The customer is a brand that sells home appliances online only. It wants a robot vacuum cleaner that also mops, for flats with hard floors and short carpets. It expects to sell 150,000 a year. It is a middle-priced product: cost counts in every piece, but a cheap feel comes back as a return.

- It has to pass under furniture that stands 95 mm off the floor, and between chair legs 400 mm apart.
- At most 4.5 kg with the tank empty.
- 3300 Pa of suction with the inlet shut. Rated power is 30 W, with 2.85 hours on a charge.
- At least 450 ml of dust and 450 ml of water.
- It crosses bevelled door thresholds up to 20 mm high.
- It maps rooms in the dark, avoids shoes and toys, stops at stairs and keeps a wet cloth off carpet.
- Use is about an hour a day for three years, in dust, hair and drips.

Most returns of their last robot were for hair wound round the brushes. Owners must be able to clear or change every brush, the filter and any free-running wheel without tools. The battery must come out with an ordinary screwdriver. Each robot travels alone by parcel, so the packed product has to survive drops from 800 mm.

Two things are given. The battery is of the 14.52 V type that the brand already has approved for freight. The existing dock supplies 20 V at 1.2 A through two contacts under the nose, 97 mm apart and 52 mm behind the robot's front edge, and calls the robot with 38 kHz infrared. The mop plate is a later accessory, and will follow whatever we give it to hang on.

The maker is a plastics moulder with an appliance assembly line. Assembly is by hand, with screwdrivers and small bench presses. Metal parts should leave their tools finished or nearly so, as there is little capacity for machining metal at this volume.

---

**Fitting everything under 95 mm**

The height limit decides most of the layout. The floor of the chassis sits 22 mm up, and a bin for 450 ml needs about 54 mm above that. With a lid, the body is 85 mm high before anything looks out of it.

To map in the dark I want a scanning lidar. The usual place is a turret on the roof. Its 9.5 mm window with a cap would add about 14 mm, which makes 99 mm and fails. So the lidar goes inside the nose and looks out through a slot high in the bumper, centred 67 mm above the floor. The price is the view: about 220 degrees from the lidar instead of a full circle, so the robot has to turn to see behind itself. In return, nothing stands on the roof for a parcel drop to break.

The body is round, 350 mm across, so that it can turn on the spot beside a wall. I first try dust and water together in the rear, as one drawer. That bay has about 14,600 mm² of floor, so 900 ml needs 62 mm of height before walls. That leaves 8 mm for a fan that needs about 25. So the bin stands in the middle under a lid, and the tank alone slides in at the rear, with the fan above it. From the nose back come lidar and caster, battery, main roller between the wheels, bin, then tank and fan. The main board lies over the battery and the roller.

**Wheels that climb and leave room for the brush**

A motor in line with each wheel would take about 51 mm inboard of the tyre, and the brush could be only some 116 mm wide. I put the motor ahead of the tyre instead, on the pivot of a trailing arm, and make the arm the gearbox. The roller can then be 158 mm long.

The tyre is 68 mm across. Three spur stages give 50/12 × 48/12 × 42/12 = 58:1. A 370 motor at 5000 rpm then turns the wheel at 86 rpm, or 0.3 m/s. Rated torque is 0.18 N m, and a current limit sets the peak at 0.6 N m. On a ramp of 1 in 3 with a full tank, each wheel needs 42.9 N × 0.32 × 34 mm / 2 = 0.23 N m.

The arm is 51 mm long and drops 29 degrees, which lowers the wheel by 25 mm. A spring pulls 11 N on a 35 mm lever, so it presses the tyre down with 11 × 35 / 51 = 7.5 N. Drive torque adds 0.18 N m / 51 mm = 3.5 N. The total of 11 N stays under the 12 N of body that rests on each wheel, so in normal driving the arms keep to their upper stops and the ride height is fixed. Above about (12 − 7.5) N × 51 mm = 0.23 N m, as in a steep climb, they begin to lift the body.

Each axle runs in two 5 × 11 × 5 ball bearings. They sit in a boss of the arm that reaches into the wheel hub, so the tyre's middle is only 1.2 mm beyond the middle of the inner bearing. Arms and covers are glass-filled nylon, because they hold gear centres and a standing spring load. Gears are acetal and nylon; the two between motor and axle run on pressed steel pins.

**A brush that owners can clear**

The roller is 42 mm across, with three rows of tufts and three TPU blades. Its motor lies above it, and a toothed belt reduces 34:14. A direct motor at the roller's end would cost the brush its length again. The driver limits the roller to 0.15 N m, and the controller stops it at a jam.

The roller hangs in a deck that pivots 48 mm ahead of it, and can rise 5 mm and sink 1.7 mm. A silicone bellows joins the deck to the bin. Two finger latches free the guard, and the roller then tilts out of its drive. The side brush clicks onto a post. The caster's roller pulls out of two spring fingers with its pin. None of these needs a tool.

**Air and water**

Air goes from roller to bin, up through the filter in the bin's top, across to the blower, and out through a duct topped with felt. The 48 mm impeller has a tip speed of 75 m/s at 30,000 rpm, and 0.55 × 1.2 × 75² gives about 3,700 Pa, which is the blower's sealed rating. Its driver holds it to 22 W, which it draws in free air at 19,000 rpm; as the inlet shuts, the load falls and the speed rises. The bin is clear polycarbonate, so the owner sees how full it is once it is lifted out.

A small pump draws from the tank through a self-closing valve and feeds three 1 mm nozzles across the underside. I prefer it to wicks, because a pump can stop when the carpet sensor reports carpet. Two channels beside the tank guide the later mop plate.

**Making it**

At 150,000 a year nearly every plastic piece earns its own injection mould. Chassis, cover and top shell are PC-ABS, for toughness in drops. Where mould halves shut on each other, the larger housings lean by 3.5 degrees. The roller's core is the exception: sawn from tube and drilled for its tufts. Shafts are cold-headed, and only the bearing journals are ground; the caster's stem also needs two grooves rolled or turned. The charging contacts are stamped. Motors, blower, lidar, obstacle lasers, sensors, pump and battery are bought.

**Cables, assembly and service**

Leads run round the bin's well, and an apron closes off the room that the lidar looks through. Loops allow for the wheel arms and the deck. The pump comes away with the bottom cover, so its lead has a loop and unplugs at the pump.

Wheel arms, brush drive, deck, bin and tank are built on the bench. Tank, duct, roller plugs and outlet strip are welded, which screwdrivers and presses can't do, so the maker has to add a plastics welder or buy these in. The chassis then takes its sensors and caster, wheel modules, fan and duct, nose, board and lidar. Deck and top shell follow, then bumper, battery and bottom cover. Roller, guard, side brush and tank go on last. To change the battery, the owner takes off tank and side brush, undoes six screws in the bottom cover, and unplugs pump and pack.

**Check against the brief**

- *95 mm furniture:* met, 85.4 mm over the keys.
- *400 mm between legs:* met. The body is about 347 mm wide, and 363 mm with the side brush at full reach.
- *4.5 kg:* met, 3.87 kg.
- *3300 Pa:* to be tested in the robot, where gaskets will leak a little. Any leak would take a blower rated at 3300 Pa below the target, so this one is rated at 3700 Pa, which leaves 400 Pa for the loss. That costs some noise, and some power while the inlet is partly shut.
- *30 W:* missed at full suction. The blower takes 22 W and the roller about 6 W at its shaft, before motor losses, wheels and computer. In normal cleaning the software therefore holds the blower to a speed at which the whole robot draws 30 W; that speed is to be measured.
- *2.85 hours:* met at rated power; at full suction a charge lasts less long. For 30 W the pack needs 30 × 2.85 / 14.52 = 5.9 Ah. Eight cells of 2.5 Ah would give 5 Ah, which is 2.4 hours, so the pack has eight of 3.4 Ah, which cost more. It holds 14.52 V × 6.8 Ah = 98.7 Wh, which is 3.3 hours at 30 W. That leaves 0.9 Ah for cell tolerance and the pack's cut-off, and stays under the 100 Wh where freight rules tighten. The brand's freight approval has to cover these cells before release.
- *Dust:* met, about 500 ml. The space under the filter tray is 180 × 66 × 38 mm, and the corners beside the tray more than make up for the latch.
- *Water:* about 510 ml by estimate, so met; to be confirmed by filling.
- *20 mm thresholds:* missed on steep bevels. The bumper's edge is 18 mm up and 54 mm ahead of the caster's roller, so it meets a square step, or a bevel steeper than about 1 in 3, before the caster lifts it. On flatter bevels torque and wheel drop suffice; grip and rubbing of the belly are to be tested. Steeper ones need a higher nose and a larger caster, which take height from the lidar above, so before release I ask the brand whether 1 in 3 is steep enough.
- *Mapping, obstacles, stairs, carpet:* lidar, two lasers, six cliff sensors and a carpet sensor are in place; behaviour to be tested. Nothing lifts a wet cloth, so when mopping the software has to turn the robot back at carpet.
- *Three years' use:* to be tested. The brushed motors have to last about 1,100 hours.
- *Tool-free cleaning and battery change:* met, as described above; the filter lifts out under a lid that is only pressed on.
- *800 mm drops:* to be tested with the packaging.
- *Battery and dock:* met, but for the freight approval of the larger pack. The pack is the 14.52 V type, the pads are 25 mm discs 96.8 mm apart and 175 − 122.7 = 52.3 mm behind the front edge, the charger is laid out for 20 V at 1.2 A, and a 38 kHz receiver looks out of the nose.
- *Cost:* not costed.

The higher nose and the larger caster for steep thresholds are not in the model.

Some weak spots stay open. With a full tank the centre of mass is only 3 mm ahead of the axle, and the caster carries about 1 N; the mop cloth has to bear the tail. Without it the robot tips back on a climb of 1 in 3, as that centre is more than 9 mm up; mass must move forward, or a skid go under the tail. The gearboxes are sealed only by a flat flange, and need a lip or gasket if dust gets in. When the right wheel drops, its tyre pushes the side brush's bristles aside. The caster's stem turns in a short bore and depends on its grease; should it wear loose, the bore must be longer or bushed.

design.py (build123d, millimetres) builds the pieces and their assembly, and ends with product, the parts list, where each made piece names the folder of its shop programs. Its other words: bodies: what moves as one, the first standing still; joins: how the copies of a body hold; joints: a tree, each at 0 in the pose drawn; after: joints that move first; holds_by: the pair that keeps a setting, or hand, or load; stops: copies that meet at the end of a range; couples: gears, screws, belts and cables; followers: pushed along until they touch; rolls: how it runs on the floor; springs: their two ends; cables: drawn only; order: each copy with the way it comes from, and how far; show: about six seconds of the product at work; comes_out: pulls right out; along: threaded on before the wire is fixed; slings: cloth or cord fast to two bodies; bends: pressed aside as the other moves; limbs: a latch, tab or flap that bends as part of its piece; yearly: how many are made in a year; spec: the ratings, loads, sizes and flows of such a product; turn: leaves its place by turning; drives: what moves each axis. Part 1 of 5:

FILE: design.py
"""Slim round robot vacuum and mop with a hidden lidar. The nose points to -y, its left side to +x."""
import math

from build123d import *

SIDES = (1, -1)  # left, right

# Mouldings
WALL, THIN, STOUT, SKIN = 2, 1.6, 3, 3.2
DRAFT, RIB_DRAFT, SHUT_OFF = 1, 0.6, 3.5  # the last where the mould's halves shut on each other
CORNER_R, THIN_BEVEL, BEVEL, STOUT_BEVEL = THIN / 2, 0.6, 0.8, 1  # inside corners: round in the small cases, bevelled along the housings' long walls
PLAY, PRESS, LIGHT_PRESS, LEAD_IN, LAND = 0.2, 0.04, 0.02, 0.3, 2.8  # a light press, for thin pins in stiff plastics
KNURL_L, KNURLED_D, STEP_L = 2.8, 4.5, 0.5  # shafts step down under their knurls, whose crests of 4.7 pass the bearings
VESTIGE = 0.6  # room for the stub of a gate
PLUG_HOLE, PLUG_SLOT = 8, (8, 4)  # these pass a four-pole SH plug of 7 x 2.8
BIG, SMALL = 2.9, 2.2  # thread-forming screws, ISO 7049
PILOT = {BIG: 2.3, SMALL: 1.7}
CLEAR = {BIG: 3.3, SMALL: 2.5}
BOSS = {BIG: 6.2, SMALL: 4.8}
HEAD = {BIG: (5.5, 2.4), SMALL: (4.2, 1.8)}

# Body
HEIGHT, RIM_R, RIM_Z, LEAN = 85, 173.3, 20, 4.5
TOP_DECK, CEILING = 82, 78.5
REAR_INSET, SKIRT_Y, SKIRT_Z = 0.5, 10, 21

# Bumper
BUMPER_END, BUMPER_Z, BUMPER_TRAVEL, FLANGE_R = 6, 21.5, 3, 160
SCAN_Z, SLOT_H, SLOT_ANGLE = 66.8, 9.5, 66.5
LASER_WINDOW, DOCK_WINDOW, WINDOW_ANGLE = (47, 9), (34, 7), 6.2  # height above the floor, opening
WINDOW_W, WINDOW_INSETS = 54, (STOUT + 0.15, STOUT + 1.65)  # the pane that is glued behind the upper window
BEZEL_W, BEZEL_H = 2.4, 0.5  # the raised rim of the upper window
STRIP_Z, STRIP_R, LIP_R, LIP_ANGLE, FLARE_Z = 18, 165.3, 175, 69, 30
STRIP_SCREW_R, STRIP_SCREW_ANGLES, STRIP_SEAT, STRIP_BOSS_TOP = 169.5, (12.2, 36.7, 60.5, 86.5), 20, 28
PEG_R, PEG_ANGLES, PEG_D, PEG_PLAYS = 157, (40, 83), 4, (1.6, 0.5)  # guide pegs; the front slots are wider, so that it can yaw
BUMPER_SPRING_X, BUMPER_SPRING_Z, BUMPER_SPRING_Y, BUMPER_SPRING_L, BUMPER_SPRING_D = 46, 46, -160.5, 15, 6
FLAG_X, FLAG_Y, GATE_Y = 66, -145.7, -144  # bumper flags and their light gates

# Underside
COVER_Z, BELLY_R, BELLY_CURVE = 9.5, 132, 82
HEEL_Z, HEEL_Y, HEEL_RAMP, HEEL_R = 8, 45, 6, 137
COVER_R, COVER_SIDE_R, COVER_END, COVER_TAIL_X, COVER_SHOULDER = 163.5, 168, 101, 114, 69
COVER_SCREWS = [(76.3, -123), (155, 17), (105.3, 90)]
MOUTH_X, MOUTH_FRONT, MOUTH_REAR = 95, -42, 33
WELL_IN, WELL_MID, WELL_OUT, WELL_FRONT, WELL_STEP, WELL_REAR = 107, 133, 148, -37.5, 26, 43
PAD_AT, PAD_D, PAD_SEAT_D, PAD_T, PAD_TAB_X, PAD_TAB_W = (48.4, -122.7), 25, 28.6, 0.5, 12.2, 4
CARPET_AT, CARPET_D, CARPET_Z = (-31, -106), 12, 10.6
CLIFFS, CLIFF_L, CLIFF_W, CLIFF_Z, CLIFF_LEG = [(156, 20.5), (159, 73), (158, 108.5)], 30, 8, 15.5, 9  # radius and bearing from the nose
DISH_AT, DISH_R, DISH_Z = (-113, -86), 38, 14
OUTLET_Y, OUTLET_PITCH, OUTLET_L, OUTLET_W, OUTLET_T = 71, 59, 128, 9, 1.5
FEED_AT, NOZZLE_BORE = (20, OUTLET_Y), 1
MOP_SLOT_X, MOP_RAMP_Y, CHANNEL_X, CHANNEL_Z = (72, 93), 78, 123, 19.5
CHEEK_SCREW, CHEEK_PEG, CHEEK_PEG_L = (107, 112), (147, 76), 2.2

# Chassis
FLOOR, FLOOR_TOP, FLOOR_R, FLOOR_REAR_R, FENCE_Z, GATE_FLAT = 22, 25.5, 163, 169, 16.6, 0.6
BAY_X, BAY_FRONT, BAY_REAR, BAY_Z, BAY_FOOT = 67.7, -95.2, -55.8, 51.6, 13.2
BAY_TOP = BAY_Z + STOUT
ROOF_X, ROOF_JOG, ROOF_REAR = (-36, 38, 64), -32, -26
PACK, PACK_LEAD_Y, PACK_PLUG = (134, 38, 37.5), (-91.5, -83), 7.5  # 4S2P, 18650 cells
UPPER_RIBS = [((97, 78), (125, 78)), ((132.5, 80), (140.5, 85)), ((153, 30), (161, 30)), ((119, 103), (124, 107.3))]
BOSS_WEBS = [((97, 30), (106, 30)), ((122, -65), (122, -60)), ((148, 0), (153, 0))]
LOWER_RIBS = [((0, 38), (106, 38)), ((0, 54), (10, 54)), ((0, 80), (30, 80)), ((30, 62), (30, 86)), ((10, 38), (10, 86))]
BIN_WELL_X, BIN_WELL_FRONT, BIN_WELL_REAR, BIN_WELL_TOP = 95.6, 12.5, 85.5, 72
REAR_DECK, REAR_FENCE_R, TANK_BAY_X = 54.6, 165.7, 102
REAR_TOP = REAR_DECK + WALL
TOWERS, TOWER_Z = [(84, -79), (-84, -79), (129, 78), (-129, 78)], 61
REAR_TOWERS = [(92, 118), (-32, 151)]
BOARD_Z, BOARD_T, BOARD_SCREWS = 58, 1.6, [(-20, -77), (20, -77), (-44, -62), (46, -58), (83, -2)]
BOARD_POST = (-62, -72)  # it backs the sockets at the board's corner
BOARD_OUTLINE = [(-74, -82, 3), (76, -82, 3), (76, -30, 3), (97, -30, 3), (97, 6, 3), (39, 6, 3), (39, -26, 3), (-36, -26, 3), (-36, -48, 3), (-74, -48, 3)]
SPEAKER_AT, SPEAKER_D, SPEAKER_H = (108, -96), 28, 9
PUMP_AT, PUMP_EARS, PUMP_EAR_Z, PUMP_SOCKET = (99, 58, 24), [(1, 15), (9, 15)], 18.2, (33, 12)
SWITCH, PLUNGER_D, PLUNGER_OUT = (12.8, 5.8, 6.5), 2, 1.2  # subminiature microswitch; its plunger stands pressed in by PLUNGER_OUT
HOOK_T, HOOK_W, HOOK_BARB = 1.25, 4, 0.4
SWITCH_REACH, BIN_SWITCH_AT, TANK_SWITCH_AT = 2.4, (-70, 55), (-93, 94)
SWITCH_LEAD_AT = (-101.5, 55)
CATCH_AT, CATCH_L, CATCH_W, CATCH_T, CATCH_HEEL = (-50, 151), 26, 8, 0.5, 5.5
CATCH_Z = REAR_TOP + 4.5

# Nose: sensor bracket and lidar
SHELF_Z, SHELF_R, SHELF_ANGLE, SHELF_SCREWS = 40.5, 147.6, 32, [(36, -154), (79, -137.5)]
SHELF_TOP = SHELF_Z + WALL
LASER_X, LASER_Y, LASER_EAR = 11.5, -155.5, 13.5
RECEIVER_Y, RECEIVER_EAR, FIN_PITCH, FINS = -156.4, 18, 2.4, 8
POST_AT, POST_D, POST_Z, POST_L, POST_SOCKET = (56, -147.5), 2, 53, 28, 2.6  # the posts only prop the top shell, so their sockets are ISO 273 coarse
CEILING_CLIPS, CEILING_TAB = (30, 60), (44.5, 20)  # bearings; bearing and width
APRON_Z, APRON_TOP, APRON_REAR, APRON_SCREWS = 58.5, 62, [(80, -91), (104, -67)], [(90, -131), (140.5, -73.5)]
LIDAR_AT, LIDAR_D, LIDAR_Z, LIDAR_TOP, LIDAR_EARS = (0, -124), 44, 42.5, 75, [(30, -14), (24, 32)]

# Top
SHELL_R, LEDGE_R, LID_R, LID_PLAY, SEAM = 156.5, 162, 152.6, 0.9, 0.4
LID_X, LID_FRONT, LID_OPEN = 143, -52, 95
HINGE_X, HINGE_R, HINGE_W, HINGE_PIN = 86, 4.2, 14, (2, 24)
HINGE_Y, HINGE_Z = LID_FRONT + HINGE_R, HEIGHT - HINGE_R
KEY_Y, KEY_X, KEY_D, KEY_BOARD_Z, KEY_BOARD, KEY_SCREW_X = -72, 10, 13, 74.9, (62, 22), 26
TAIL_X, TAIL_T, TAIL_TIP, TAIL_WELL_Z = (9, 16.5, 24, 31.5, 39), 2.2, (-8, -1.5, 2), 70.2  # the fins that stop the open lid
MAGNET_AT, LID_MAGNET, MAGNET_SKIN, STRIKER = (14, 140), (8, 1.5), 0.8, (4.3, 9, 0.8)  # the magnets lie under the shell's skin and draw steel washers in the lid
LID_TAB, NOTCH_X, NOTCH_Y, NOTCH_Z = (16, 165.5), 18, 157.5, 75  # a fingertip goes into the notch, under the lid's tab
SILL_Z, SILL_T, FINGER_WELL = BIN_WELL_TOP + PLAY, 1.8, (-68, -42, 62)  # the tray under the bin's handle

# Caster
CASTER_Y, CASTER_D, CASTER_HOLE, CASTER_TOP = -126, 45, 50, 30
TRAIL, ROLL_D, ROLL_W, ROLL_PIN, STEM_D = 8, 22, 20, (2.5, 26), 5
FINGER_T, FINGER_ROOT, FINGER_BARB, FINGER_GAP = 1.4, 19, 0.5, 0.9  # the pin snaps past two spring fingers, so that the roller pulls out to be cleaned
CASTER_BOSS_TOP = 39
GREASE_GROOVE = (4.4, 4.6, 1.6)  # diameter, height, width; it is filled with silicone-PTFE grease, on which the stem and its collar swivel

# Gear trains: module, pinion, wheel, and the wheel's faces measured from the motor's face
STAGE_1, STAGE_2 = (0.5, 12, 50, 2.1, 4.6), (0.6, 12, 48, 5, 8)
WHEEL_STAGE, BRUSH_STAGE = (0.8, 12, 42, 8.4, 12.8), (0.8, 12, 34, 8.4, 12.8)
SHIFT, BACKLASH, GEAR_PIN, PIN_FLOOR = 0.3, 0.08, (2, 16), 0.8
GEAR_PIN_Z, PIN_SPARE, PIN_ROOF, PIN_BOSS = -0.8, 0.6, 15.4, 16  # the pins are pressed in to height between blind holes; the spare depth under them takes their tolerance in length
CASE_SEAM, CASE_DEPTH, NOSE_R, GEAR_ROOM, GEAR_GATE_R, AXLE_GATE_R = 6.2, 14.8, 12.4, 0.7, 3.6, 4.8
MOTOR_D, MOTOR_SHAFT, MOTOR_SPIGOT, MOTOR_SCREW_R = 24.4, 2, 6.4, 8.5  # 370 and 310 can motors
WHEEL_MOTOR_L, BRUSH_MOTOR_L = 30.8, 18.3
ENCODER_Z, ENCODER_SOCKET, MAGNET = -WHEEL_MOTOR_L - 1, 8.8, (12, 3)

# Drive wheels
TYRE_D, TYRE_W, TREAD, BLOCKS, HUB_D, TYRE_BORE = 68, 20, 2, 28, 54, 51.8  # the tyre is stretched onto the hub
AXLE_Y, ARM_L, ARM_X, ARM_DROP, ARM_ARCH = 8, 51, 131, 29, 30
# The centre of mass lies 22 ahead of the axle, and 3 ahead with a full tank: the caster bears 5.7 N, or 1 N. When it mops, the cloth bears the tail.
AXLE_Z, PIVOT_Y = TYRE_D / 2, AXLE_Y - ARM_L
ARM_SCREWS, SLEEVE_D, SLEEVE_L = [(-5, 14.4), (21.5, -9.8), (58.6, 21)], 28.6, 27.5
AXLE_D, AXLE_HEX, AXLE_BEARING, AXLE_BEARING_AT = 5, 7, (5, 11, 5), (-12.3, -3.4)  # 685
PIVOT_PIN, PIVOT_BOSS = (3, 8), 10.5
HORN, HORN_R, HORN_T = (9, 35), 4, 3  # the horn's eye with the wheel down
CAM_R, CAM_DWELL, CAM_RAMP, CAM_FALL = 26.05, 22, 7.5, 1.5  # the drop switch opens at 25 degrees, past a step of 20
HOOD_NOSE, HOOD_JOG, HOOD_SIDE, HOOD_REAR, HOOD_CORNER, HOOD_ROOF = PIVOT_Y - 16, PIVOT_Y + 3.8, 147.4, AXLE_Y + 37, 6, 60.35
HOOD_SCREWS, DROP_SWITCH_X = [(101.5, 30), (122, -65), (153, 0)], 118
ANCHOR_Y, ANCHOR, HORN_EYE, ARM_SPRING_D = 30, (3, 3.8), 2.4, 7

# Side brush
BRUSH_AT, BRUSH_R, BRUSH_ANGLE, BRUSH_HUB_D, BRUSH_Z, BRUSH_TOP, BRUSH_ARM_R = (-115, -92), 75, 103, 25, 9, 16, 42
BRUSH_SPAN, BRUSH_ARCH, BRUSH_BEARING = 50.8, 18, -27  # motor to post, first gear off that line, way to the motor
BRUSH_SCREWS, BRUSH_SHAFT, BRUSH_SQUARE = [(-10, 11.5), (27, -16), (68.5, -8)], 8, 5.4
BRUSH_CASE_Z = FLOOR_TOP + CASE_DEPTH

# Main roller and its floating deck
ROLLER_Y, ROLLER_Z, ROLLER_R, ROLLER_X, CORE_D, CORE_BORE = -14, 21, 21, 79, 20, 9
PLUG_SEAT, DRILL_POINT, ROOT_D, ROOT_R, ROOT_X = (13, 8.6), 31, 3, 7, (7, 21, 36, 50, 64)  # seats of the end plugs; blind holes in which the blades are rooted
ROWS, TWIST, TUFT_D, TUFT_ROOT, TUFTS, ROW_ANGLE, BLADE_R, BLADE_LAG = 3, 85, 3.4, 6.6, 16, 246, 17.5, 55
DECK_PIVOT, DECK_SINK, DECK_FLOAT, DECK_ARM_X, DECK_STUB = (-62, 30), 2, 6, 76, (6, 86)  # it rests on its tufts, and can sink and rise from there
CHAMBER_R, CHAMBER_X, DECK_Z, DECK_REAR = 21.6, 82, 11.6, 18
EAR_X, EAR_W, EAR_Z = 98.5, 8, 14.5  # it hangs on these ears when the robot is lifted
DECK_FLANGE, LOOP_X, LOOP_Z = 1.9, 60, 17
SPOUT_X, SPOUT_Y, SPOUT_Z, SPOUT_H = 30, -4, 52, 13
THROAT_GROW, THROAT_WALL, FOLD_GROW, FOLD_Y = 6.5, 0.85, (2.4, 6.3), (0.4, 4.2, 7.2)  # its collar and folds beyond the spout's bore, and where the folds' flanks start
BELT_PITCH, BELT_W, SMALL_PULLEY, BIG_PULLEY, BELT_SPAN, BELT_LEAN = 2, 4, 14, 34, 39.5, 20  # 2GT-128
BELT_TAKE_UP, PULLEY_FLANGE = 0.5, 0.75  # the motor slides so far either way to tension the belt
CASING_R, CASING_TOP_R, CASING_WALL, CASING_DEPTH, MOTOR_SEAT = 13, 12.6, 1.4, 8, 1.3
CASING_SCREWS, DECK_SCREWS = [(-6.6, 23.8), (26.4, 44.4)], [(22.7, 12), (-21, 15)]  # ahead of and above the roller
ROLLER_MOTOR, ROLLER_MOTOR_SCREW_R, ROLLER_BEARING, IDLE_BEARING = (27.7, 38, 2.3, 10), 8, (5, 11, 5), (3, 7, 3)  # 385 can; 685, 683
DRIVE_SQUARE, DRIVE_HEAD, DRIVE_COLLAR, DRIVE_SHANK, DRIVE_PLAY = 6.5, 2.5, (6.4, 2.8), 10, 0.25
PLUG_FLANGE, CAP_W, CAP_PLAY, ROLLER_TILT = (22, 1.4), 12, 0.4, 9  # the roller tilts out of its socket
GUARD_X, GUARD_T, GUARD_OPEN, WIRE_X, WIRE_D, LATCH_X, LATCH_W = 94, 1.6, (82.5, -32, 3), 29, 1, 44, 14
GUARD_SOLE = [(-40.5, 11.6), (-31, 10.6), (-9, 4.5), (15, 4.5), (17, 7.6), (31, 7.6)]
WIRE_PATH, WIRE_BEND, WIRE_TAIL = [(-38.6, 15), (-38.6, 10.6), (-21, 3.9), (5.5, 3.9), (5.5, 9)], 1.5, (2.3, 1.2)
LIP_Y, LIP_X, GUARD_RIM = 11, 80, (3, 0.8)
RAMP_BACKING = 1.4  # the sole's steep step is thickened inside, so that the latches' slits leave it a blunt edge
LATCH_ROOT, LATCH_Y, LATCH_ARM_T, LATCH_HEAD, LATCH_SLIT, LATCH_PUSH = 20, 17.6, 2.6, 12, 1.4, 3  # the latches' spring arms lie across the guard
GUARD_BARB, GUARD_HOOK_Y, GUARD_HOOK, GUARD_SWING = 0.8, -40.8, (10, 1.5), 7  # its stiff front hooks leave their loops as it swings down
GUARD_WALL_Y, GUARD_LUG = 11.9, (70, 8, 1.4)  # lugs on its rear wall locate it in the deck

# Bin
BIN_AT, BIN_X, BIN_Y, BIN_R, BIN_SEAM, BIN_TOP, BIN_WALL = (0, 50, FLOOR_TOP), 92, 35, 5, 3, 54, 1.8
TRAY_X, TRAY_FRONT, TRAY_Z, FILTER = 56, -21, 42.5, (109, 44, 8)
PORT_X, PORT_Z, NICHE_X, NICHE_DEPTH, LATCH_SCREW_Z = (15, 54), 47.5, 11, 9, 34.5
HANDLE_X, HANDLE_Z, HANDLE_L, HANDLE_T, HANDLE_H, HANDLE_BAR = BIN_X + 0.3, 50.5, 45, 3, 6, 7
SEAL_W, SEAL_SEAT, SEAL_T, SKIRT_INSET = 2.4, 0.8, 1.4, 1.4
LUG_LAND = 1.3  # the rim follows the door's gasket round the hinge lugs
DOOR_OPEN, BIN_PIN, DOOR_PRESS = 90, (2, 8), 0.01  # the knurl holds the pin; polycarbonate crazes in a tighter hole

# Fan and duct
FAN_AT, FAN_Z, FAN_TOP, SCROLL_D, IMPELLER_D, INLET_D, POD_D, POD_Z = (42, 122), 57.4, 73.5, 60, 48, 30, 40, 46
FAN_EARS, FAN_EAR_Z = [(-34, -18), (30, -25), (35, 16.5)], 58.6
DUCT_START, DUCT_W, DUCT_MOUTH, DUCT_Z, DUCT_H = (14, 143), 24, 38, 65.4, 8.6
DUCT_RUN, DUCT_FLARE, DUCT_SCREWS = [(50, 45), (21, 0), (32, -98)], 18, [(-33, 140), (-59, 120.6)]  # radius and turn, or length
DUCT_LUG_X = (-2, -48)
GRILLE_X, GRILLE_Z = (-112, -86), (59.5, 63.5, 67.5, 71.5)

# Tank
TANK_WALL, TANK_EAR_Y = 1.5, 134.5
GRIP_X, GRIP_Y, GRIP_Z, GRIP_BAR_Z = 19, 157, 31, 45  # two fingers hook behind the bar to pull it out
TANK_X, TANK_TOP_X, TANK_FRONT, TANK_SEAM, TANK_TOP, TANK_FLAT_R, TANK_CURVE = 99.5, 101.5, 88.5, 21, 54.2, 134, 67
STRAINER_AT, STRAINER_L, STRAINER_W, STRAINER_PITCH, STRAINER_T = (47.5, 117), 33, 13.5, 24, 3
DIMPLES, DIMPLE_PITCH, DIMPLE_Y, DIMPLE_D = 8, 7, 143, 4
STRAINER_D, VALVE_L, SUMP_WAY, SUMP_WAY_Z = 9, 9.5, (3, 1.4), 14.6
VALVE_Z, VALVE_D, FILLER_AT, FILLER_D, TANK_LUG_X, TANK_LUG_Y = 16.4, 6, (-72, 112), 16, 70, 115
FILLER_TAB_W, FILLER_TAB_L = 10, 23  # the plug is pulled by a tab
NAIL_DISH_W, NAIL_DISH_Y, NAIL_DISH_DEPTH = 14, (10, 32), 2  # a fingertip goes into the dish, under the tab


def sin(a):
    return math.sin(math.radians(a))


def cos(a):
    return math.cos(math.radians(a))


def tan(a):
    return math.tan(math.radians(a))


def polar(r, a, about=(0, 0)):
    return (about[0] + r * cos(a), about[1] + r * sin(a))


def on_rim(r, bearing):
    """A place at a bearing from the nose, positive to the left side."""
    return polar(r, bearing - 90)


def turned_by(point, a):
    return (point[0] * cos(a) - point[1] * sin(a), point[0] * sin(a) + point[1] * cos(a))


def both(*points):
    """Each place on the left and on the right."""
    return [(side * p[0], *p[1:]) for p in points for side in SIDES]


def shifted(points, by):
    return [(x + by[0], y + by[1]) for x, y in points]


def rim(z, inset=0):
    """Radius of the leaning side wall at a height."""
    return RIM_R - inset - (z - RIM_Z) * tan(LEAN)


def belly(r):
    """Height of the underside at a radius."""
    return COVER_Z + BELLY_CURVE - math.sqrt(BELLY_CURVE**2 - max(r - BELLY_R, 0) ** 2)


def cover_seat(x, y):
    """Height at which the head of a cover screw bears."""
    return round((HEEL_Z if y > HEEL_Y else belly(math.hypot(x, y))) + HEAD[BIG][1] + PLAY, 1)


# ---------------------------------------------------------------- Sketches

def polygon(*corners):
    """A sketch through corners (x, y), or (x, y, radius) where they are rounded."""
    area = sum(a[0] * b[1] - a[1] * b[0] for a, b in zip(corners, corners[1:] + corners[:1]))
    face = Face(Wire.make_polygon([c[:2] for c in corners[:: 1 if area > 0 else -1]]))
    for x, y, r in (c for c in corners if len(c) > 2 and c[2]):
        face = face.fillet_2d(r, [face.vertices().sort_by_distance((x, y, 0))[0]])
    return Sketch([face])


def rect(x0, x1, y0, y1, r=0):
    return polygon((x0, y0, r), (x1, y0, r), (x1, y1, r), (x0, y1, r))


def block(at, w, h, r=0):
    return rect(at[0] - w / 2, at[0] + w / 2, at[1] - h / 2, at[1] + h / 2, r)


def discs(d, *centres):
    return Sketch([Face(Wire.make_circle(d / 2, Plane((*c[:2], 0)))) for c in centres or [(0, 0)]])


def wrap(*circles):
    """The outline of a band round circles (x, y, radius), given anticlockwise."""
    ways = [math.degrees(math.atan2(b[1] - a[1], b[0] - a[0]) - math.acos((a[2] - b[2]) / math.dist(a[:2], b[:2])))
            for a, b in zip(circles, circles[1:] + circles[:1])]
    edges = []
    for a, b, come, go in zip(circles, circles[1:] + circles[:1], ways[-1:] + ways, ways):
        edges.append(Edge.make_three_point_arc(*(polar(a[2], come + k * ((go - come) % 360), a) for k in (0, 0.5, 1))))
        edges.append(Edge.make_line(polar(a[2], go, a), polar(b[2], go, b)))
    return Sketch([Face(Wire(edges))])


def slot(a, b, width):
    return wrap((*a, width / 2), (*b, width / 2))


def sector(r0, r1, first, last):
    """Part of a ring between two bearings from the nose."""
    wedge = polygon((0, 0), *(on_rim(3 * r1, first + k * (last - first) / 4) for k in range(5)))
    return (discs(2 * r1) - discs(2 * r0)) & wedge


def flipped(sketch):
    """The sketch on the other side of the robot."""
    return Sketch([-face for face in sketch.mirror(Plane.YZ).faces()])


def pair(sketch):
    return Sketch([*sketch.faces(), *flipped(sketch).faces()])


def square(across):
    return block((0, 0), across, across)


def hexagon(across):
    return polygon(*(polar(across / 2 / cos(30), 60 * k) for k in range(6)))


def gear(module, teeth, shift):
    """Involute teeth of 20 degrees; one is centred on +x."""
    pitch, base = module * teeth / 2, module * teeth / 2 * cos(20)
    tip, root = pitch + module * (1 + shift), pitch - module * (1.25 - shift)
    involute = lambda r: math.sqrt(max((r / base) ** 2 - 1, 0)) - math.acos(min(base / r, 1))
    thick = module * (math.pi / 2 + 2 * shift * tan(20)) - BACKLASH / 2
    half = lambda r: math.degrees(thick / 2 / pitch + involute(pitch) - involute(r))
    foot, edges = max(base, root), []
    for k in range(teeth):
        a, flank = 360 * k / teeth, (foot, (foot + tip) / 2, tip)
        edges += [Edge.make_three_point_arc(*(polar(r, a + side * half(r)) for r in flank)) for side in (-1, 1)]
        edges.append(Edge.make_line(polar(tip, a - half(tip)), polar(tip, a + half(tip))))
        gap = [polar(r, a + turn) for r, turn in ((foot, half(foot)), (root, half(foot)), (root, 360 / teeth - half(foot)), (foot, 360 / teeth - half(foot)))]
        edges += [Edge.make_line(p, q) for p, q in zip(gap, gap[1:]) if math.dist(p, q) > 1e-6]
    return Sketch([Face(Wire(edges))])


# ---------------------------------------------------------------- Features

def prism(sketch, z0, z1, draft=RIB_DRAFT, on=Plane.XY):
    """Solids that have the sketch's size at z0 and narrow toward z1. Faces up to 3 high go without draft, unless it is more than DRAFT."""
    base, solids = on.offset(z0), []
    way = on.z_dir * math.copysign(1, z1 - z0)
    for face in sketch.faces():
        solid = Solid.extrude(base * face, on.z_dir * (z1 - z0))
        if draft and (abs(z1 - z0) > 3 or abs(draft) > DRAFT):
            sides = [f for f in solid.faces() if abs(f.normal_at().dot(way)) < 0.5]
            solid = solid.draft(sides, Plane(base.origin, z_dir=way), draft)
        solids.append(solid)
    return solids


def pad(sketch, z0, z1, draft=RIB_DRAFT, on=Plane.XY, mode=Mode.ADD):
    add(prism(sketch, z0, z1, draft, on), mode=mode)


def pocket(sketch, z0, z1, draft=RIB_DRAFT, on=Plane.XY):
    pad(sketch, z0, z1, draft, on, Mode.SUBTRACT)


def hollow(sketch, mouth, floor, size, draft=RIB_DRAFT, by=fillet):
    """A pocket whose walls meet its floor in a round or a bevel."""
    with BuildPart(mode=Mode.PRIVATE) as room:
        pad(sketch, mouth, floor, draft)
        by(room.edges().group_by(Axis.Z)[0 if floor < mouth else -1], size)
    add(room.part, mode=Mode.SUBTRACT)


def spun(profile, arc=360, start=0):
    """The solid that a sketch of (radius, height) sweeps about z."""
    return Solid.revolve((Plane.XZ * profile).faces()[0], arc, Axis.Z).rotate(Axis.Z, start)


def turn(*profile, at=((0, 0),), on=Plane.XY, mode=Mode.ADD):
    """A round feature from its half section, at each place."""
    solid = spun(polygon(*profile))
    add([on.location * Pos(*p[:2]) * solid for p in at], mode=mode)


def holes(d, mouth, end, at=((0, 0),), on=Plane.XY, drafted=False):
    """The room of seats or pilot holes, each with a lead-in at its mouth. A drafted one keeps a straight land at its end."""
    way = math.copysign(1, end - mouth)
    taper = drafted * max(abs(end - mouth) - LEAD_IN - LAND, 0)
    r, land = (d / 2 + PRESS / 2 + taper * tan(RIB_DRAFT), [(d / 2, end - way * LAND)]) if taper else (d / 2, [])
    solid = spun(polygon((0, mouth), (r + LEAD_IN, mouth), (r, mouth + way * LEAD_IN), *land, (d / 2, end), (0, end)))
    return [on.location * Pos(*p[:2]) * solid for p in at]


def bore(d, mouth, end, at=((0, 0),), on=Plane.XY, drafted=False):
    add(holes(d, mouth, end, at, on, drafted), mode=Mode.SUBTRACT)


def screw_bosses(size, places, root, face, depth, on=Plane.XY):
    """Bosses from root to face; a screw enters at the face."""
    pad(discs(BOSS[size], *places), face, root, -RIB_DRAFT, on)
    bore(PILOT[size], face, face + math.copysign(depth, root - face), places, on, drafted=True)


def inside_corners(part):
    """The edges along which two faces meet in a sharp inside corner."""
    met, corners = {}, []
    for face in part.faces():
        for edge in face.edges():
            other, middle = met.setdefault(edge, face), edge.position_at(0.5)
            if other is not face and face.normal_at(middle).cross(other.normal_at(middle)).dot(edge.tangent_at(0.5)) < -0.5:
                corners.append(edge)
    return corners


def blend(p, size, *levels, where=lambda at: True, by=fillet):
    """Rounds or bevels a moulding's inside corners: all, or those that start at these heights, whose middle is such a place."""
    on_level = lambda edge: not levels or any(abs(end.Z - z) < 0.01 for end in edge.vertices() for z in levels)
    by([edge for edge in inside_corners(p.part) if on_level(edge) and where(edge.position_at(0.5))], size)


def cone(z0, z1, inset=0, edge=0):
    """The body's leaning side, filled, with its upper edge rounded."""
    return spun(polygon((0, z0), (rim(z0, inset), z0), (rim(z1, inset), z1, edge), (0, z1)))


def bowl(z, flat_r, curve, wall=0, top=30):
    """The underside, filled: flat, then curving up to the rim. With a wall, the room above it."""
    centre, r = (flat_r, z + curve), curve - wall
    reach = math.degrees(math.asin((RIM_R + 2 - flat_r) / r))
    arc = [polar(r, k * reach - 90, centre) for k in (0, 0.5, 1)]
    edges = [Edge.make_three_point_arc(*arc), *Wire.make_polygon([arc[2], (arc[2][0], top), (0, top), (0, z + wall), arc[0]], close=False).edges()]
    return spun(Sketch([Face(Wire(edges))]))


ACROSS, ALONG = Plane.YZ, Plane.XZ  # sketches of (y, z) that run along +x; of (x, z) that run along -y


# ---------------------------------------------------------------- Bumper

def round_ended(half, z, angle):
    """A section, given above its middle height from the inside outward, carried along the rim and closed by round ends."""
    middle = spun(polygon(*half, *((x, 2 * z - y) for x, y in half[::-1])), 2 * angle, -90 - angle)
    section = (Plane.XZ * polygon(*half, (half[-1][0], z), (half[0][0], z))).faces()[0]
    ends = [Solid.revolve(section, 180, Axis((0, 0, z), (-side, 0, 0))).rotate(Axis.Z, side * angle - 90) for side in SIDES]
    return middle.fuse(*ends)


def rim_slot(z, height, angle):
    """A bevelled slot with round ends through the leaning wall."""
    r, h = rim(z), height / 2
    return round_ended([(r - 4, z + h - 0.3), (r - 1.2, z + h), (r + 1.5, z + h + 2.7)], z, angle)


def bezel(z, height, angle):
    """A raised rim round such a slot."""
    r, h = rim(z), height / 2 + BEZEL_W
    half = [(r - 2, z + h + 2), (r + 2, z + h - 2)]
    return round_ended(half, z, angle) & (cone(z - 2 * h, z + 2 * h, -BEZEL_H) - cone(z - 2 * h, z + 2 * h, 1))


STRIP_SCREWS = both(*(on_rim(STRIP_SCREW_R, a) for a in STRIP_SCREW_ANGLES))
PEGS = both(*(on_rim(PEG_R, a) for a in PEG_ANGLES))
BUMPER_GATE, BUMPER_GATE_D = on_rim(rim(BUMPER_Z, STOUT / 2), 0), 2.6


BUMPER_INSIDE = [(rim(BUMPER_Z, STOUT), BUMPER_Z), (rim(HEIGHT - WALL, STOUT), HEIGHT - WALL), (FLANGE_R, HEIGHT - WALL + 0.5)]


def bumper_ends():
    """The room between the bumper's ends, which flare a little."""
    half = [(rim(BUMPER_Z - 1, STOUT) - 0.1, BUMPER_Z - 1), *((r - 0.1, z - 0.02) for r, z in BUMPER_INSIDE[1:]), (FLANGE_R - 0.1, HEIGHT + 1)]
    return prism(polygon(*half, *((-r, z) for r, z in half[::-1])), 5, -BUMPER_END - 1, -DRAFT, ALONG)


def make_bumper():
    with BuildPart() as p:
        turn((rim(BUMPER_Z), BUMPER_Z), (rim(HEIGHT), HEIGHT, 1.2), (FLANGE_R, HEIGHT), *BUMPER_INSIDE[::-1])
        pocket(rect(-200, 200, BUMPER_END, 200), 0, 100, 0)
        add(bumper_ends(), mode=Mode.SUBTRACT)
        flare = spun(polygon((RIM_R - 1, BUMPER_Z), (LIP_R - 0.2, BUMPER_Z), (rim(FLARE_Z + 1, 0.2), FLARE_Z + 1), (rim(FLARE_Z + 1, 1), FLARE_Z + 1)))
        add([flare & prism(sector(FLOOR_R, LIP_R + 2, -LIP_ANGLE, LIP_ANGLE), BUMPER_Z, FLARE_Z + 2, DRAFT)[0], bezel(*LASER_WINDOW, WINDOW_ANGLE)])
        add([rim_slot(SCAN_Z, SLOT_H, SLOT_ANGLE), rim_slot(*LASER_WINDOW, WINDOW_ANGLE), rim_slot(*DOCK_WINDOW, WINDOW_ANGLE)], mode=Mode.SUBTRACT)
        # Screw pads, spring seats and the flags of the light gates
        r, inside, seats = BOSS[SMALL] / 2, cone(BUMPER_Z, HEIGHT, WALL / 2), both((BUMPER_SPRING_X, BUMPER_SPRING_Z))
        pads = [s for x, y in STRIP_SCREWS for s in prism(rect(x - r, x + r, BUMPER_Z - 1, STRIP_BOSS_TOP), -y - r, 36 - y, -RIB_DRAFT, ALONG)]
        flags = prism(pair(block((FLAG_X, BUMPER_SPRING_Z + 3), 1.8, 6)), 160, -FLAG_Y, DRAFT, ALONG)
        add([s & inside for s in pads + flags + prism(discs(BUMPER_SPRING_D + 1, *seats), 166, -BUMPER_SPRING_Y, DRAFT, ALONG)])
        bore(PILOT[SMALL], BUMPER_Z, STRIP_BOSS_TOP - 1, STRIP_SCREWS)
        pad(discs(BUMPER_SPRING_D - 2, *seats), -BUMPER_SPRING_Y, -BUMPER_SPRING_Y - 3.5, 5, ALONG)
    return p.part


def make_bumper_strip():
    with BuildPart() as p:
        turn((STRIP_R, STRIP_Z), (rim(BUMPER_Z) - 0.1, STRIP_Z, 1), (rim(BUMPER_Z), BUMPER_Z), (STRIP_R - 0.1, BUMPER_Z))
        pocket(rect(-200, 200, BUMPER_END, 200), BUMPER_Z, STRIP_Z - 1, -DRAFT)
        lip = polygon((RIM_R - 1, 19.6), (LIP_R - 0.05, 19.9, 0.8), (LIP_R, BUMPER_Z), (RIM_R - 1, BUMPER_Z))
        add(spun(lip, 2 * LIP_ANGLE, -90 - LIP_ANGLE))
        pocket(pair(sector(160, STRIP_R + 2.7, CLIFFS[1][1] - 8, CLIFFS[1][1] + 5)), STRIP_Z, BUMPER_Z + 1, DRAFT)
        for (x, y), play in zip(PEGS, (play for play in PEG_PLAYS for _ in SIDES)):  # guide tabs
            out = turned_by((STRIP_R - 2, 0), math.degrees(math.atan2(y, x)))
            pad(wrap((x, y, 4.6), (*out, 4.6)) + slot((x, y), (x, y - BUMPER_TRAVEL), 9.2), BUMPER_Z, BUMPER_Z - WALL)
            pocket(slot((x, y - play / 2 + 0.05), (x, y - BUMPER_TRAVEL + play / 2 - 0.05), PEG_D + play), BUMPER_Z, STRIP_Z, 0)
        pocket(discs(HEAD[SMALL][0] + 0.5, *STRIP_SCREWS), STRIP_Z, STRIP_SEAT, 2 * DRAFT)
        pocket(discs(CLEAR[SMALL], *STRIP_SCREWS), STRIP_SEAT, BUMPER_Z)
        pocket(discs(BUMPER_GATE_D + 1.4, BUMPER_GATE), BUMPER_Z, BUMPER_Z - VESTIGE)  # takes the stub of the bumper's gate
    return p.part


def make_nose_window():
    z, h, (outer, inner) = LASER_WINDOW[0], LASER_WINDOW[1] / 2 + 3, WINDOW_INSETS
    with BuildPart() as p:
        turn((rim(z - h, outer), z - h), (rim(z + h, outer), z + h), (rim(z + h, inner), z + h), (rim(z - h, inner), z - h))
        pad(block((0, z), WINDOW_W, 2 * h - 1, 4), 150, 180, 0, ALONG, Mode.INTERSECT)
    return p.part


# ---------------------------------------------------------------- Underside

CLIFF_PLACES = [Pos(*on_rim(r, side * a)) * Rot(0, 0, side * a) for r, a in CLIFFS for side in SIDES]
OUTLETS = [(k * OUTLET_PITCH, OUTLET_Y) for k in (-1, 0, 1)]
COUPLING_Y, PUMP_SCREWS = TANK_FRONT - 4, shifted(PUMP_EARS, PUMP_AT)
COUPLING_R, KEEPER = 4, (3, 4)  # the coupling's flange, and the pad of the chassis that shuts it in its slot


def at_cliffs(sketch):
    return Sketch([place * face for place in CLIFF_PLACES for face in sketch.faces()])


def outlet_outline(grow=0):
    return slot((-(OUTLET_L - OUTLET_W) / 2, OUTLET_Y), ((OUTLET_L - OUTLET_W) / 2, OUTLET_Y), OUTLET_W + 2 * grow)


def cover_outline(grow=0):
    tail = polygon(*(c for side in SIDES for c in [(side * 200, SKIRT_Y - 1 - grow), (side * 200, COVER_SHOULDER - 6 + grow), (side * 150, COVER_SHOULDER + grow),
                     (side * (COVER_TAIL_X + grow), COVER_SHOULDER + grow, 2), (side * (COVER_TAIL_X + grow), COVER_END + grow, 8 + grow)][::side]))
    front = discs(2 * (COVER_R + grow)) & rect(-200, 200, -200, SKIRT_Y)
    left, right = (sector(150, COVER_R + 2.3, *sorted(side * (CLIFFS[1][1] + a) for a in (-7, 6))) for side in SIDES)
    return front + left + right + (tail & discs(2 * (COVER_SIDE_R + grow)))


def heel(lift=0):
    """The lower plateau behind the wheels."""
    z = HEEL_Z + lift
    plate = spun(polygon((0, z), (HEEL_R, z, 20), (HEEL_R + 16, z + 6), (0, z + 6)))
    return plate & prism(polygon((HEEL_Y, z - 0.01), (200, z - 0.01), (200, z + 7), (HEEL_Y - 7 * HEEL_RAMP / (COVER_Z - HEEL_Z), z + 7)), -200, 200, 0, ACROSS)[0]


def brush_dish(wall=0):
    z = DISH_Z + wall
    return Pos(*DISH_AT) * spun(polygon((0, z), (DISH_R - 11 + wall / 4, z, 16 + wall), (DISH_R + 4 + wall / 4, z - 7), (0, z - 7)))


def make_bottom_cover():
    outside = bowl(COVER_Z, BELLY_R, BELLY_CURVE)
    with BuildPart() as p:
        add([outside, heel()])
        add([bowl(COVER_Z, BELLY_R, BELLY_CURVE, SKIN, 31), heel(SKIN)], mode=Mode.SUBTRACT)
        pocket(rect(-TANK_X - 1, TANK_X + 1, TANK_FRONT - 0.5, COVER_END + 1), HEEL_Z + WALL, HEEL_Z + 5, 0)  # the tank lies on this step
        add(brush_dish(2.4) & bowl(COVER_Z + 1, BELLY_R, BELLY_CURVE))
        add(brush_dish(), mode=Mode.SUBTRACT)
        pad(cover_outline(), 0, 30, 0, mode=Mode.INTERSECT)
        pocket(rect(-200, 200, -200, SKIRT_Y - 1), STRIP_Z - 0.4, 30, 0)
        r = PAD_SEAT_D / 2
        turn((0, COVER_Z - 0.7), (r + 1.5, COVER_Z - 0.7), (r + 6, COVER_Z + 1.7), (r + 6.1, COVER_Z + 3), (0, COVER_Z + 3), at=both(PAD_AT))
        turn((0, DISH_Z - 0.6), (BRUSH_HUB_D / 2 + 2.6, DISH_Z - 0.6), (BRUSH_HUB_D / 2 + 4, DISH_Z + 1), (BRUSH_HUB_D / 2 + 4.1, DISH_Z + 2.3), (0, DISH_Z + 2.3), at=[BRUSH_AT])
        for x, y in both(*COVER_SCREWS):
            seat = cover_seat(x, y)
            pad(discs(9.2, (x, y)), seat - 1.5, seat + THIN, 3)
            pocket(discs(HEAD[BIG][0] + 1, (x, y)), HEEL_Z - 1, seat, DRAFT)
            add(prism(discs(CLEAR[BIG], (x, y)), seat, seat + THIN) + prism(discs(BOSS[BIG] + 0.6, (x, y)), seat + THIN, seat + 4), mode=Mode.SUBTRACT)
        # Water channel with its feed, seats of the pump and the tank's coupling, and the posts that close the deck's pivots
        roof = HEEL_Z + OUTLET_T + WALL
        pad(outlet_outline(1.5), HEEL_Z + 1, HEEL_Z + OUTLET_T + THIN)
        pad(slot(OUTLETS[0], OUTLETS[2], 6.4), HEEL_Z + WALL, roof + THIN, 3)
        pocket(outlet_outline(0.15), HEEL_Z, HEEL_Z + OUTLET_T)
        pocket(slot(OUTLETS[0], OUTLETS[2], 3), HEEL_Z + OUTLET_T, roof)
        bore(3, roof + THIN, roof, [FEED_AT])
        screw_bosses(SMALL, PUMP_SCREWS, HEEL_Z + SKIN, PUMP_EAR_Z, 6)
        x = STRAINER_AT[0]
        pad(block((x, COUPLING_Y), 12, 5.2), HEEL_Z + SKIN, FLOOR - PLAY)
        pocket(block((x, COUPLING_Y), 8.6, 1.9), FLOOR - PLAY, VALVE_Z - 4.1)
        pocket(block((x, COUPLING_Y), 4.2, 8), FLOOR - PLAY, VALVE_Z - 2)
        pad(pair(block((DECK_STUB[1] - 3, DECK_PIVOT[0]), 2.4, DECK_STUB[0])), COVER_Z + SKIN, DECK_PIVOT[1] - DECK_STUB[0] / 2 - 0.1)
        # Openings
        well = polygon((WELL_IN, WELL_FRONT, 1), (WELL_OUT, WELL_FRONT, 1), (WELL_OUT, WELL_STEP, 1), (WELL_MID, WELL_STEP), (WELL_MID, WELL_REAR, 1), (WELL_IN, WELL_REAR, 1))
        window = polygon((-CLIFF_L / 2, CLIFF_W / 2), (-CLIFF_L / 2, -CLIFF_W / 2, 2.5), (CLIFF_L / 2, -CLIFF_W / 2, 2.5), (CLIFF_L / 2, CLIFF_W / 2))
        for opening in (pair(well), at_cliffs(window), rect(-MOUTH_X, MOUTH_X, MOUTH_FRONT, MOUTH_REAR, 2), discs(CASTER_HOLE, (0, CASTER_Y)),
                        discs(PAD_SEAT_D + 0.6, *both(PAD_AT)), discs(CARPET_D + 0.4, CARPET_AT), discs(BRUSH_HUB_D + 2, BRUSH_AT),
                        pair(rect(*MOP_SLOT_X, COVER_END - 4, COVER_END + 1))):
            pocket(opening, HEEL_Z, STRIP_Z + 1, -RIB_DRAFT)
        for x0, x1 in (MOP_SLOT_X, (-MOP_SLOT_X[1], -MOP_SLOT_X[0])):
            pocket(polygon((MOP_RAMP_Y, HEEL_Z), (COVER_END, HEEL_Z), (COVER_END, HEEL_Z + 1)), x0, x1, 0, ACROSS)
    return p.part


def make_outlet_strip():
    with BuildPart() as p:
        pad(outlet_outline(), HEEL_Z, HEEL_Z + OUTLET_T)
        pocket(discs(4.3, *OUTLETS), HEEL_Z, HEEL_Z + 0.5)
        pocket(discs(3.2, *OUTLETS), HEEL_Z, HEEL_Z + OUTLET_T)
    return p.part


def make_nozzle():
    """The pump runs in bursts of 100 ml a minute. A third of that takes 600 Pa through each bore, twice what holds a dry one shut, and the channel loses under 50 Pa."""
    r = NOZZLE_BORE / 2
    with BuildPart() as p:
        turn((r, 0), (2.1, 0), (2.1, 0.5), (1.75, 0.5), (1.75, OUTLET_T), (r, OUTLET_T))
    return p.part


CHEEK_SEAT = FLOOR - 4


def cheek_outline():
    return (discs(2 * rim(SKIRT_Z, REAR_INSET)) & rect(TANK_X + 0.5, 200, SKIRT_Y, 200)) - cover_outline(0.3)


def mop_channel():
    front, wall = COVER_SHOULDER - 3, COVER_TAIL_X + 0.2
    return prism(polygon((wall - 6, front), (CHANNEL_X, front), (CHANNEL_X, 140), (wall, 140), (wall, COVER_END - 0.5), (wall - 6, COVER_END - 0.5)), HEEL_Z, CHANNEL_Z, DRAFT)


def cheek(side):
    """The corner of the underside beside the tank, with the channel for the mop holder and the tank's rail."""
    with BuildPart() as p:
        add(bowl(COVER_Z, BELLY_R, BELLY_CURVE, top=SKIRT_Z))
        add(bowl(COVER_Z, BELLY_R, BELLY_CURVE, WALL, 31), mode=Mode.SUBTRACT)
        inside = bowl(COVER_Z + 0.5, BELLY_R, BELLY_CURVE)
        walls = prism(rect(COVER_TAIL_X - 1.8, CHANNEL_X + 2, COVER_SHOULDER - 2, 140), HEEL_Z, SKIRT_Z, DRAFT)
        walls += prism(rect(TANK_X - 1, TANK_X + 2.5, COVER_END, 145), HEEL_Z, SKIRT_Z) + prism(discs(9.6, CHEEK_SCREW), HEEL_Z, CHEEK_SEAT + THIN, DRAFT)
        walls += prism(rect(TANK_X + 1, COVER_TAIL_X - 0.5, CHEEK_SCREW[1] - 3.6, CHEEK_SCREW[1] + 3.6), HEEL_Z, CHEEK_SEAT + THIN)
        add([s & inside for s in walls])
        add(mop_channel(), mode=Mode.SUBTRACT)
        pad(cheek_outline(), SKIRT_Z, 0, RIB_DRAFT, mode=Mode.INTERSECT)
        pocket(discs(6.4, CHEEK_SCREW), HEEL_Z, CHEEK_SEAT, DRAFT)
        pocket(discs(CLEAR[BIG], CHEEK_SCREW), CHEEK_SEAT, SKIRT_Z)
        pad(discs(3, CHEEK_PEG), belly(math.hypot(*CHEEK_PEG)) + 1.2, FLOOR + CHEEK_PEG_L)
        if side < 0:
            mirror(about=Plane.YZ, mode=Mode.REPLACE)
    return p.part


def make_left_cheek():
    return cheek(1)


def make_right_cheek():
    return cheek(-1)


PAD_TAB_H, PAD_BARB, PAD_BEND, PAD_RELIEF = 7, 0.4, 0.75, 0.8


def pad_tab_outline(z0=0):
    """A contact's tab as (across, height); its barbs catch over the seat's floor."""
    w, z = PAD_TAB_W / 2, z0 + PAD_T + WALL + 0.05
    half = [(w, z0 + 1.5), (w, z), (w + PAD_BARB, z), (w + PAD_BARB, z + 0.5), (w - 0.5, z0 + PAD_TAB_H)]
    return half + [(-x, y) for x, y in half[::-1]]


def make_charging_pad():
    r = PAD_BEND
    with BuildPart() as p:
        x, w = PAD_TAB_X - PAD_T - r, PAD_TAB_W / 2
        pad(discs(PAD_D) - pair(rect(x, PAD_D, -w - PAD_RELIEF, w + PAD_RELIEF)), 0, PAD_T)
        outer, inner = polygon((x - 2, 0), (PAD_TAB_X, 0, r + PAD_T), (PAD_TAB_X, 1.5), (x - 2, 1.5)), polygon((x - 3, PAD_T), (PAD_TAB_X - PAD_T, PAD_T, r), (PAD_TAB_X - PAD_T, 3), (x - 3, 3))
        pad(pair(outer - inner), -w, w, 0, ALONG)
        for side in SIDES:
            pad(polygon(*pad_tab_outline()), side * PAD_TAB_X, side * (PAD_TAB_X - PAD_T), 0, ACROSS)
    return p.part


# ---------------------------------------------------------------- Top shell, lid and keys

HINGE_FOOT, HINGE_SCREWS = (24, 19), both((7, -13.5))
TROUGH_Z = HINGE_Z - HINGE_R - PLAY
HINGES, KEYS = both((HINGE_X, HINGE_Y)), both((KEY_X, KEY_Y))
HINGE_MOUNTS = [screw for hinge_at in HINGES for screw in shifted(HINGE_SCREWS, hinge_at)]
OPENING_FRONT, OPENING_REAR, SILL_REAR = BIN_AT[1] - HANDLE_L - 8, BIN_WELL_REAR + 0.6, BIN_WELL_FRONT - WALL


def lid_outline(grow=0):
    half = [(LID_X + grow, LID_FRONT - grow), (LID_X + grow, LID_FRONT + 10), (LID_X + grow + 24, LID_FRONT + 70), (LID_X + 24, 200)]
    tab = rect(-LID_TAB[0] - grow, LID_TAB[0] + grow, 0, LID_TAB[1] + grow, 3 + grow)
    return (discs(2 * (LID_R + grow)) & polygon(*half, *((-x, y) for x, y in half[::-1]))) + tab

def plate_outline(grow=0):
    return discs(2 * (LID_R + grow)) & rect(-200, 200, -200, LID_FRONT - SEAM + grow)


def plenum_outline(grow=0):
    r = INLET_D / 2 + 5 + grow
    return discs(2 * r, FAN_AT) + rect(PORT_X[0] + 1 - grow, PORT_X[1] + 1 + grow, TANK_FRONT + 0.3, FAN_AT[1] + grow)


def bin_opening(grow=0):
    return rect(-BIN_WELL_X - 1 - grow, BIN_WELL_X + 1 + grow, OPENING_FRONT - grow, OPENING_REAR + grow, 3 + grow)


def trough_outline(grow=0):
    """The lid's front edge dips into it; the hinges' feet lie in its two bays."""
    x, r, w = LID_X + LID_PLAY + grow, HINGE_R + SEAM + grow, HINGE_FOOT[0] / 2 + PLAY + grow
    return rect(-x, x, HINGE_Y - r, HINGE_Y + r) + [rect(hinge_x - w, hinge_x + w, HINGE_Y - HINGE_FOOT[1] - PLAY - grow, HINGE_Y) for hinge_x, _ in HINGES]


def tail_wells(grow=0):
    y, z, r = TAIL_TIP
    rear = turned_by((y, z), LID_OPEN)[0] + r + 0.02
    return pair(rect(TAIL_X[0] - 2.5 - grow, TAIL_X[-1] + 2.5 + grow, HINGE_Y + y - r - 0.7 - grow, HINGE_Y + rear + grow))


def notch_outline(grow=0):
    return rect(-NOTCH_X - grow, NOTCH_X + grow, NOTCH_Y - grow, 200, 1 + grow)


def finger_well(grow=0):
    return rect(FINGER_WELL[0] - grow, FINGER_WELL[1] + grow, OPENING_FRONT + 0.3 - grow, SILL_REAR - WALL - 0.3 + grow, 2 + grow)


def port_notch():
    """The gap in the skirt for the fan's intake."""
    return prism(rect(PORT_X[0] - 7, PORT_X[1] + 7, OPENING_REAR - 0.5, OPENING_REAR + 3), CEILING, SILL_Z - 1, -SHUT_OFF)


def make_top_shell():
    ledge, mouth = HEIGHT - WALL - 0.15, rect(PORT_X[0] + 1, PORT_X[1] + 1, OPENING_REAR - 1, FAN_AT[1])
    with BuildPart() as p:
        add(cone(SKIRT_Z, HEIGHT, REAR_INSET, 1.5))
        add(cone(SKIRT_Z - 1, TOP_DECK, REAR_INSET + SKIN, 1), mode=Mode.SUBTRACT)
        pocket(rect(-200, 200, -200, SKIRT_Y), HEIGHT + 1, SKIRT_Z - 1, -RIB_DRAFT)
        front = spun(polygon((0, HEIGHT), (SHELL_R, HEIGHT, 0.8), (SHELL_R, ledge), (LEDGE_R, ledge), (LEDGE_R, ledge - WALL), (0, ledge - WALL)))
        add([front & prism(rect(-200, 200, -200, SKIRT_Y + 1), 0, 100, 0)[0], spun(polygon((0, CEILING), (SHELL_R - 1, CEILING), (SHELL_R, TOP_DECK), (0, TOP_DECK)))])
        pocket(rect(-TANK_BAY_X, TANK_BAY_X, TANK_FRONT, 200), SKIRT_Z - 1, REAR_DECK, RIB_DRAFT)
        # Recess for the lid and the front plate, hinge trough, and the finger notch
        pad(trough_outline(WALL), CEILING, TROUGH_Z - WALL)
        pad(tail_wells(WALL), CEILING, TAIL_WELL_Z - WALL)
        pocket(tail_wells(), TAIL_WELL_Z, TOP_DECK, -RIB_DRAFT)
        pocket(lid_outline(LID_PLAY) + plate_outline(LID_PLAY), HEIGHT, TOP_DECK)
        pocket(trough_outline(), TROUGH_Z, TOP_DECK, -RIB_DRAFT)
        add(prism(notch_outline(WALL), TOP_DECK, NOTCH_Z - WALL)[0] & cone(SKIRT_Z, HEIGHT, REAR_INSET + 1))
        pocket(notch_outline(), NOTCH_Z, HEIGHT, -DRAFT)
        # The bin's opening: its skirt and tray shut the boards off, and the tray's tongue holds the throat down in its slot
        skirt = bin_opening(WALL + 0.2)
        pad(skirt, CEILING, SILL_Z)
        add(port_notch(), mode=Mode.SUBTRACT)
        pad(skirt & rect(-200, 200, -200, SILL_REAR), SILL_Z, SILL_Z - SILL_T)
        pad(finger_well(WALL), SILL_Z - SILL_T, FINGER_WELL[2] - WALL)
        w = SPOUT_X - 1 + THROAT_GROW - PLAY
        tongue = prism(rect(-w, w, SILL_REAR - 0.2, SILL_REAR + THIN), SILL_Z, SPOUT_Z + 9)[0]
        add(tongue - prism(spout_outline(THROAT_GROW), 0, -BIN_WELL_FRONT - 1, 0, ALONG)[0])
        pocket(bin_opening(), SILL_Z, TOP_DECK, -RIB_DRAFT)
        pocket(finger_well(), SILL_Z, FINGER_WELL[2])
        pocket(discs(KEY_D + 5.6, *KEYS), CEILING, TOP_DECK)
        pocket(discs(LID_MAGNET[0] + PLAY, *both(MAGNET_AT)), CEILING, TOP_DECK - MAGNET_SKIN)
        # Bosses, sockets for the posts, clips behind the slot, and the walls of the fan's intake
        pad(discs(BOSS[SMALL], *HINGE_MOUNTS), TROUGH_Z - WALL, TROUGH_Z - 6.4)
        pad(discs(BOSS[SMALL], *both((KEY_SCREW_X, KEY_Y))), CEILING, KEY_BOARD_Z + BOARD_T)
        bore(PILOT[SMALL], TROUGH_Z, TROUGH_Z - 5.2, HINGE_MOUNTS)
        bore(PILOT[SMALL], KEY_BOARD_Z + BOARD_T, TOP_DECK, both((KEY_SCREW_X, KEY_Y)))
        screw_bosses(BIG, TOWERS + REAR_TOWERS, TOP_DECK, TOWER_Z, CEILING - TOWER_Z)
        pad(discs(5, *both(POST_AT)), ledge - 1, POST_Z + POST_L - 4)
        bore(POST_SOCKET, POST_Z + POST_L - 4, POST_Z + POST_L, both(POST_AT))
        clip = block((0, -SHELL_R - 1), 8, 7) - block((0, -SHELL_R - 4), 4.6, 5)
        pad(Sketch([(Rot(0, 0, side * a) * clip).faces()[0] for a in CEILING_CLIPS for side in SIDES]), ledge - WALL, ledge - 6.5)
        tab = block((0, -SHELL_R - 1.5), CEILING_TAB[1], WALL)
        pad(Sketch([(Rot(0, 0, side * CEILING_TAB[0]) * tab).faces()[0] for side in SIDES]), ledge - WALL, ledge - 8)
        pad(plenum_outline(THIN) - plenum_outline() - mouth, CEILING, FAN_TOP + 1.25)
        pocket(plenum_outline(-0.5) + mouth, CEILING, CEILING + 1.2)
        pocket(Sketch([f for z in GRILLE_Z for f in slot((GRILLE_X[0], z), (GRILLE_X[1], z), 2.5).faces()]), -150, -118, RIB_DRAFT, ALONG)
    return p.part


def make_front_plate():
    with BuildPart() as p:
        pad(plate_outline(), TOP_DECK, HEIGHT)
        chamfer(p.edges().group_by(Axis.Z)[-1].filter_by(GeomType.CIRCLE), 0.4)
        pocket(discs(KEY_D + 0.5, *KEYS), TOP_DECK, HEIGHT)
    return p.part


def make_lid():
    knuckle, x = discs(2 * HINGE_R, (HINGE_Y, HINGE_Z)), HINGE_W / 2 + PLAY
    lug = prism(wrap((HINGE_Y, HINGE_Z, HINGE_R - 0.22), (HINGE_Y, TOP_DECK, HINGE_R - 0.2)), -200, 200, 0, ACROSS)[0]
    under = polygon((-20, -10), (10, -10), (10, TOP_DECK - HINGE_Z), (-HINGE_R - 0.1, TOP_DECK - HINGE_Z), (-HINGE_R - 0.4, TOP_DECK - HINGE_Z - 0.3), (-20, TOP_DECK - HINGE_Z - 0.3))
    tail = Pos(HINGE_Y, HINGE_Z) * (wrap((0, 0, HINGE_R - 0.25), TAIL_TIP) & under)
    with BuildPart() as p:
        pad(lid_outline(), TOP_DECK, HEIGHT)
        pocket(rect(LID_FRONT - 1, HINGE_Y, HINGE_Z, HEIGHT + 1) - knuckle, -200, 200, 0, ACROSS)
        for side in SIDES:
            add(lug & prism(block((side * HINGE_X, HINGE_Y), HINGE_PIN[1], 12), TOP_DECK, TROUGH_Z)[0])
            bore(HINGE_PIN[0] + PLAY, side * (HINGE_X + HINGE_PIN[1] / 2), side * (HINGE_X - HINGE_PIN[1] / 2), [(HINGE_Y, HINGE_Z)], ACROSS)
        pocket(pair(rect(HINGE_X - x, HINGE_X + x, LID_FRONT - 1, HINGE_Y + HINGE_R + SEAM)), HEIGHT, TROUGH_Z, -RIB_DRAFT)
        add([s for x, in both(*zip(TAIL_X)) for s in prism(tail, x - TAIL_T / 2, x + TAIL_T / 2, 0, ACROSS)])
        pocket(discs(STRIKER[1] + PLAY, *both(MAGNET_AT)) - discs(STRIKER[0] - 0.1, *both(MAGNET_AT)), TOP_DECK, TOP_DECK + STRIKER[2] + 0.05)
        pad(rect(-BIN_X + 8, BIN_X - 8, 17, 18.6) + pair(rect(70, 71.6, 18, 78)), TOP_DECK, BIN_AT[2] + BIN_TOP + 0.3)  # ribs that hold the bin down
    return p.part


def make_hinge_block():
    w, length = HINGE_FOOT
    r = HINGE_R - 0.02
    with BuildPart() as p:
        pad(rect(-w / 2, w / 2, VESTIGE - PLAY - length, -HINGE_R - 1, 1) + rect(-HINGE_W / 2, HINGE_W / 2, -length / 2, 0), TROUGH_Z, TROUGH_Z + WALL)  # its end leaves room for the gate
        side_view = discs(2 * r, (0, HINGE_Z)) + polygon((-r, HINGE_Z), (-r - 0.05, TROUGH_Z), (r + 0.05, TROUGH_Z), (r, HINGE_Z))
        add(prism(side_view, -w, w, 0, ACROSS)[0] & prism(block((0, 0), HINGE_W, w), TROUGH_Z, HEIGHT)[0])
        pocket(block((0, 0), HINGE_W - 5, 4.4), TROUGH_Z, HINGE_Z + 1.6)
        pocket(discs(HINGE_PIN[0] - PRESS, (0, HINGE_Z)), -w, w, 0, ACROSS)
        pocket(discs(CLEAR[SMALL], *HINGE_SCREWS), TROUGH_Z, TROUGH_Z + WALL)
    return p.part


def make_hinge_pin():
    return pin(*HINGE_PIN)
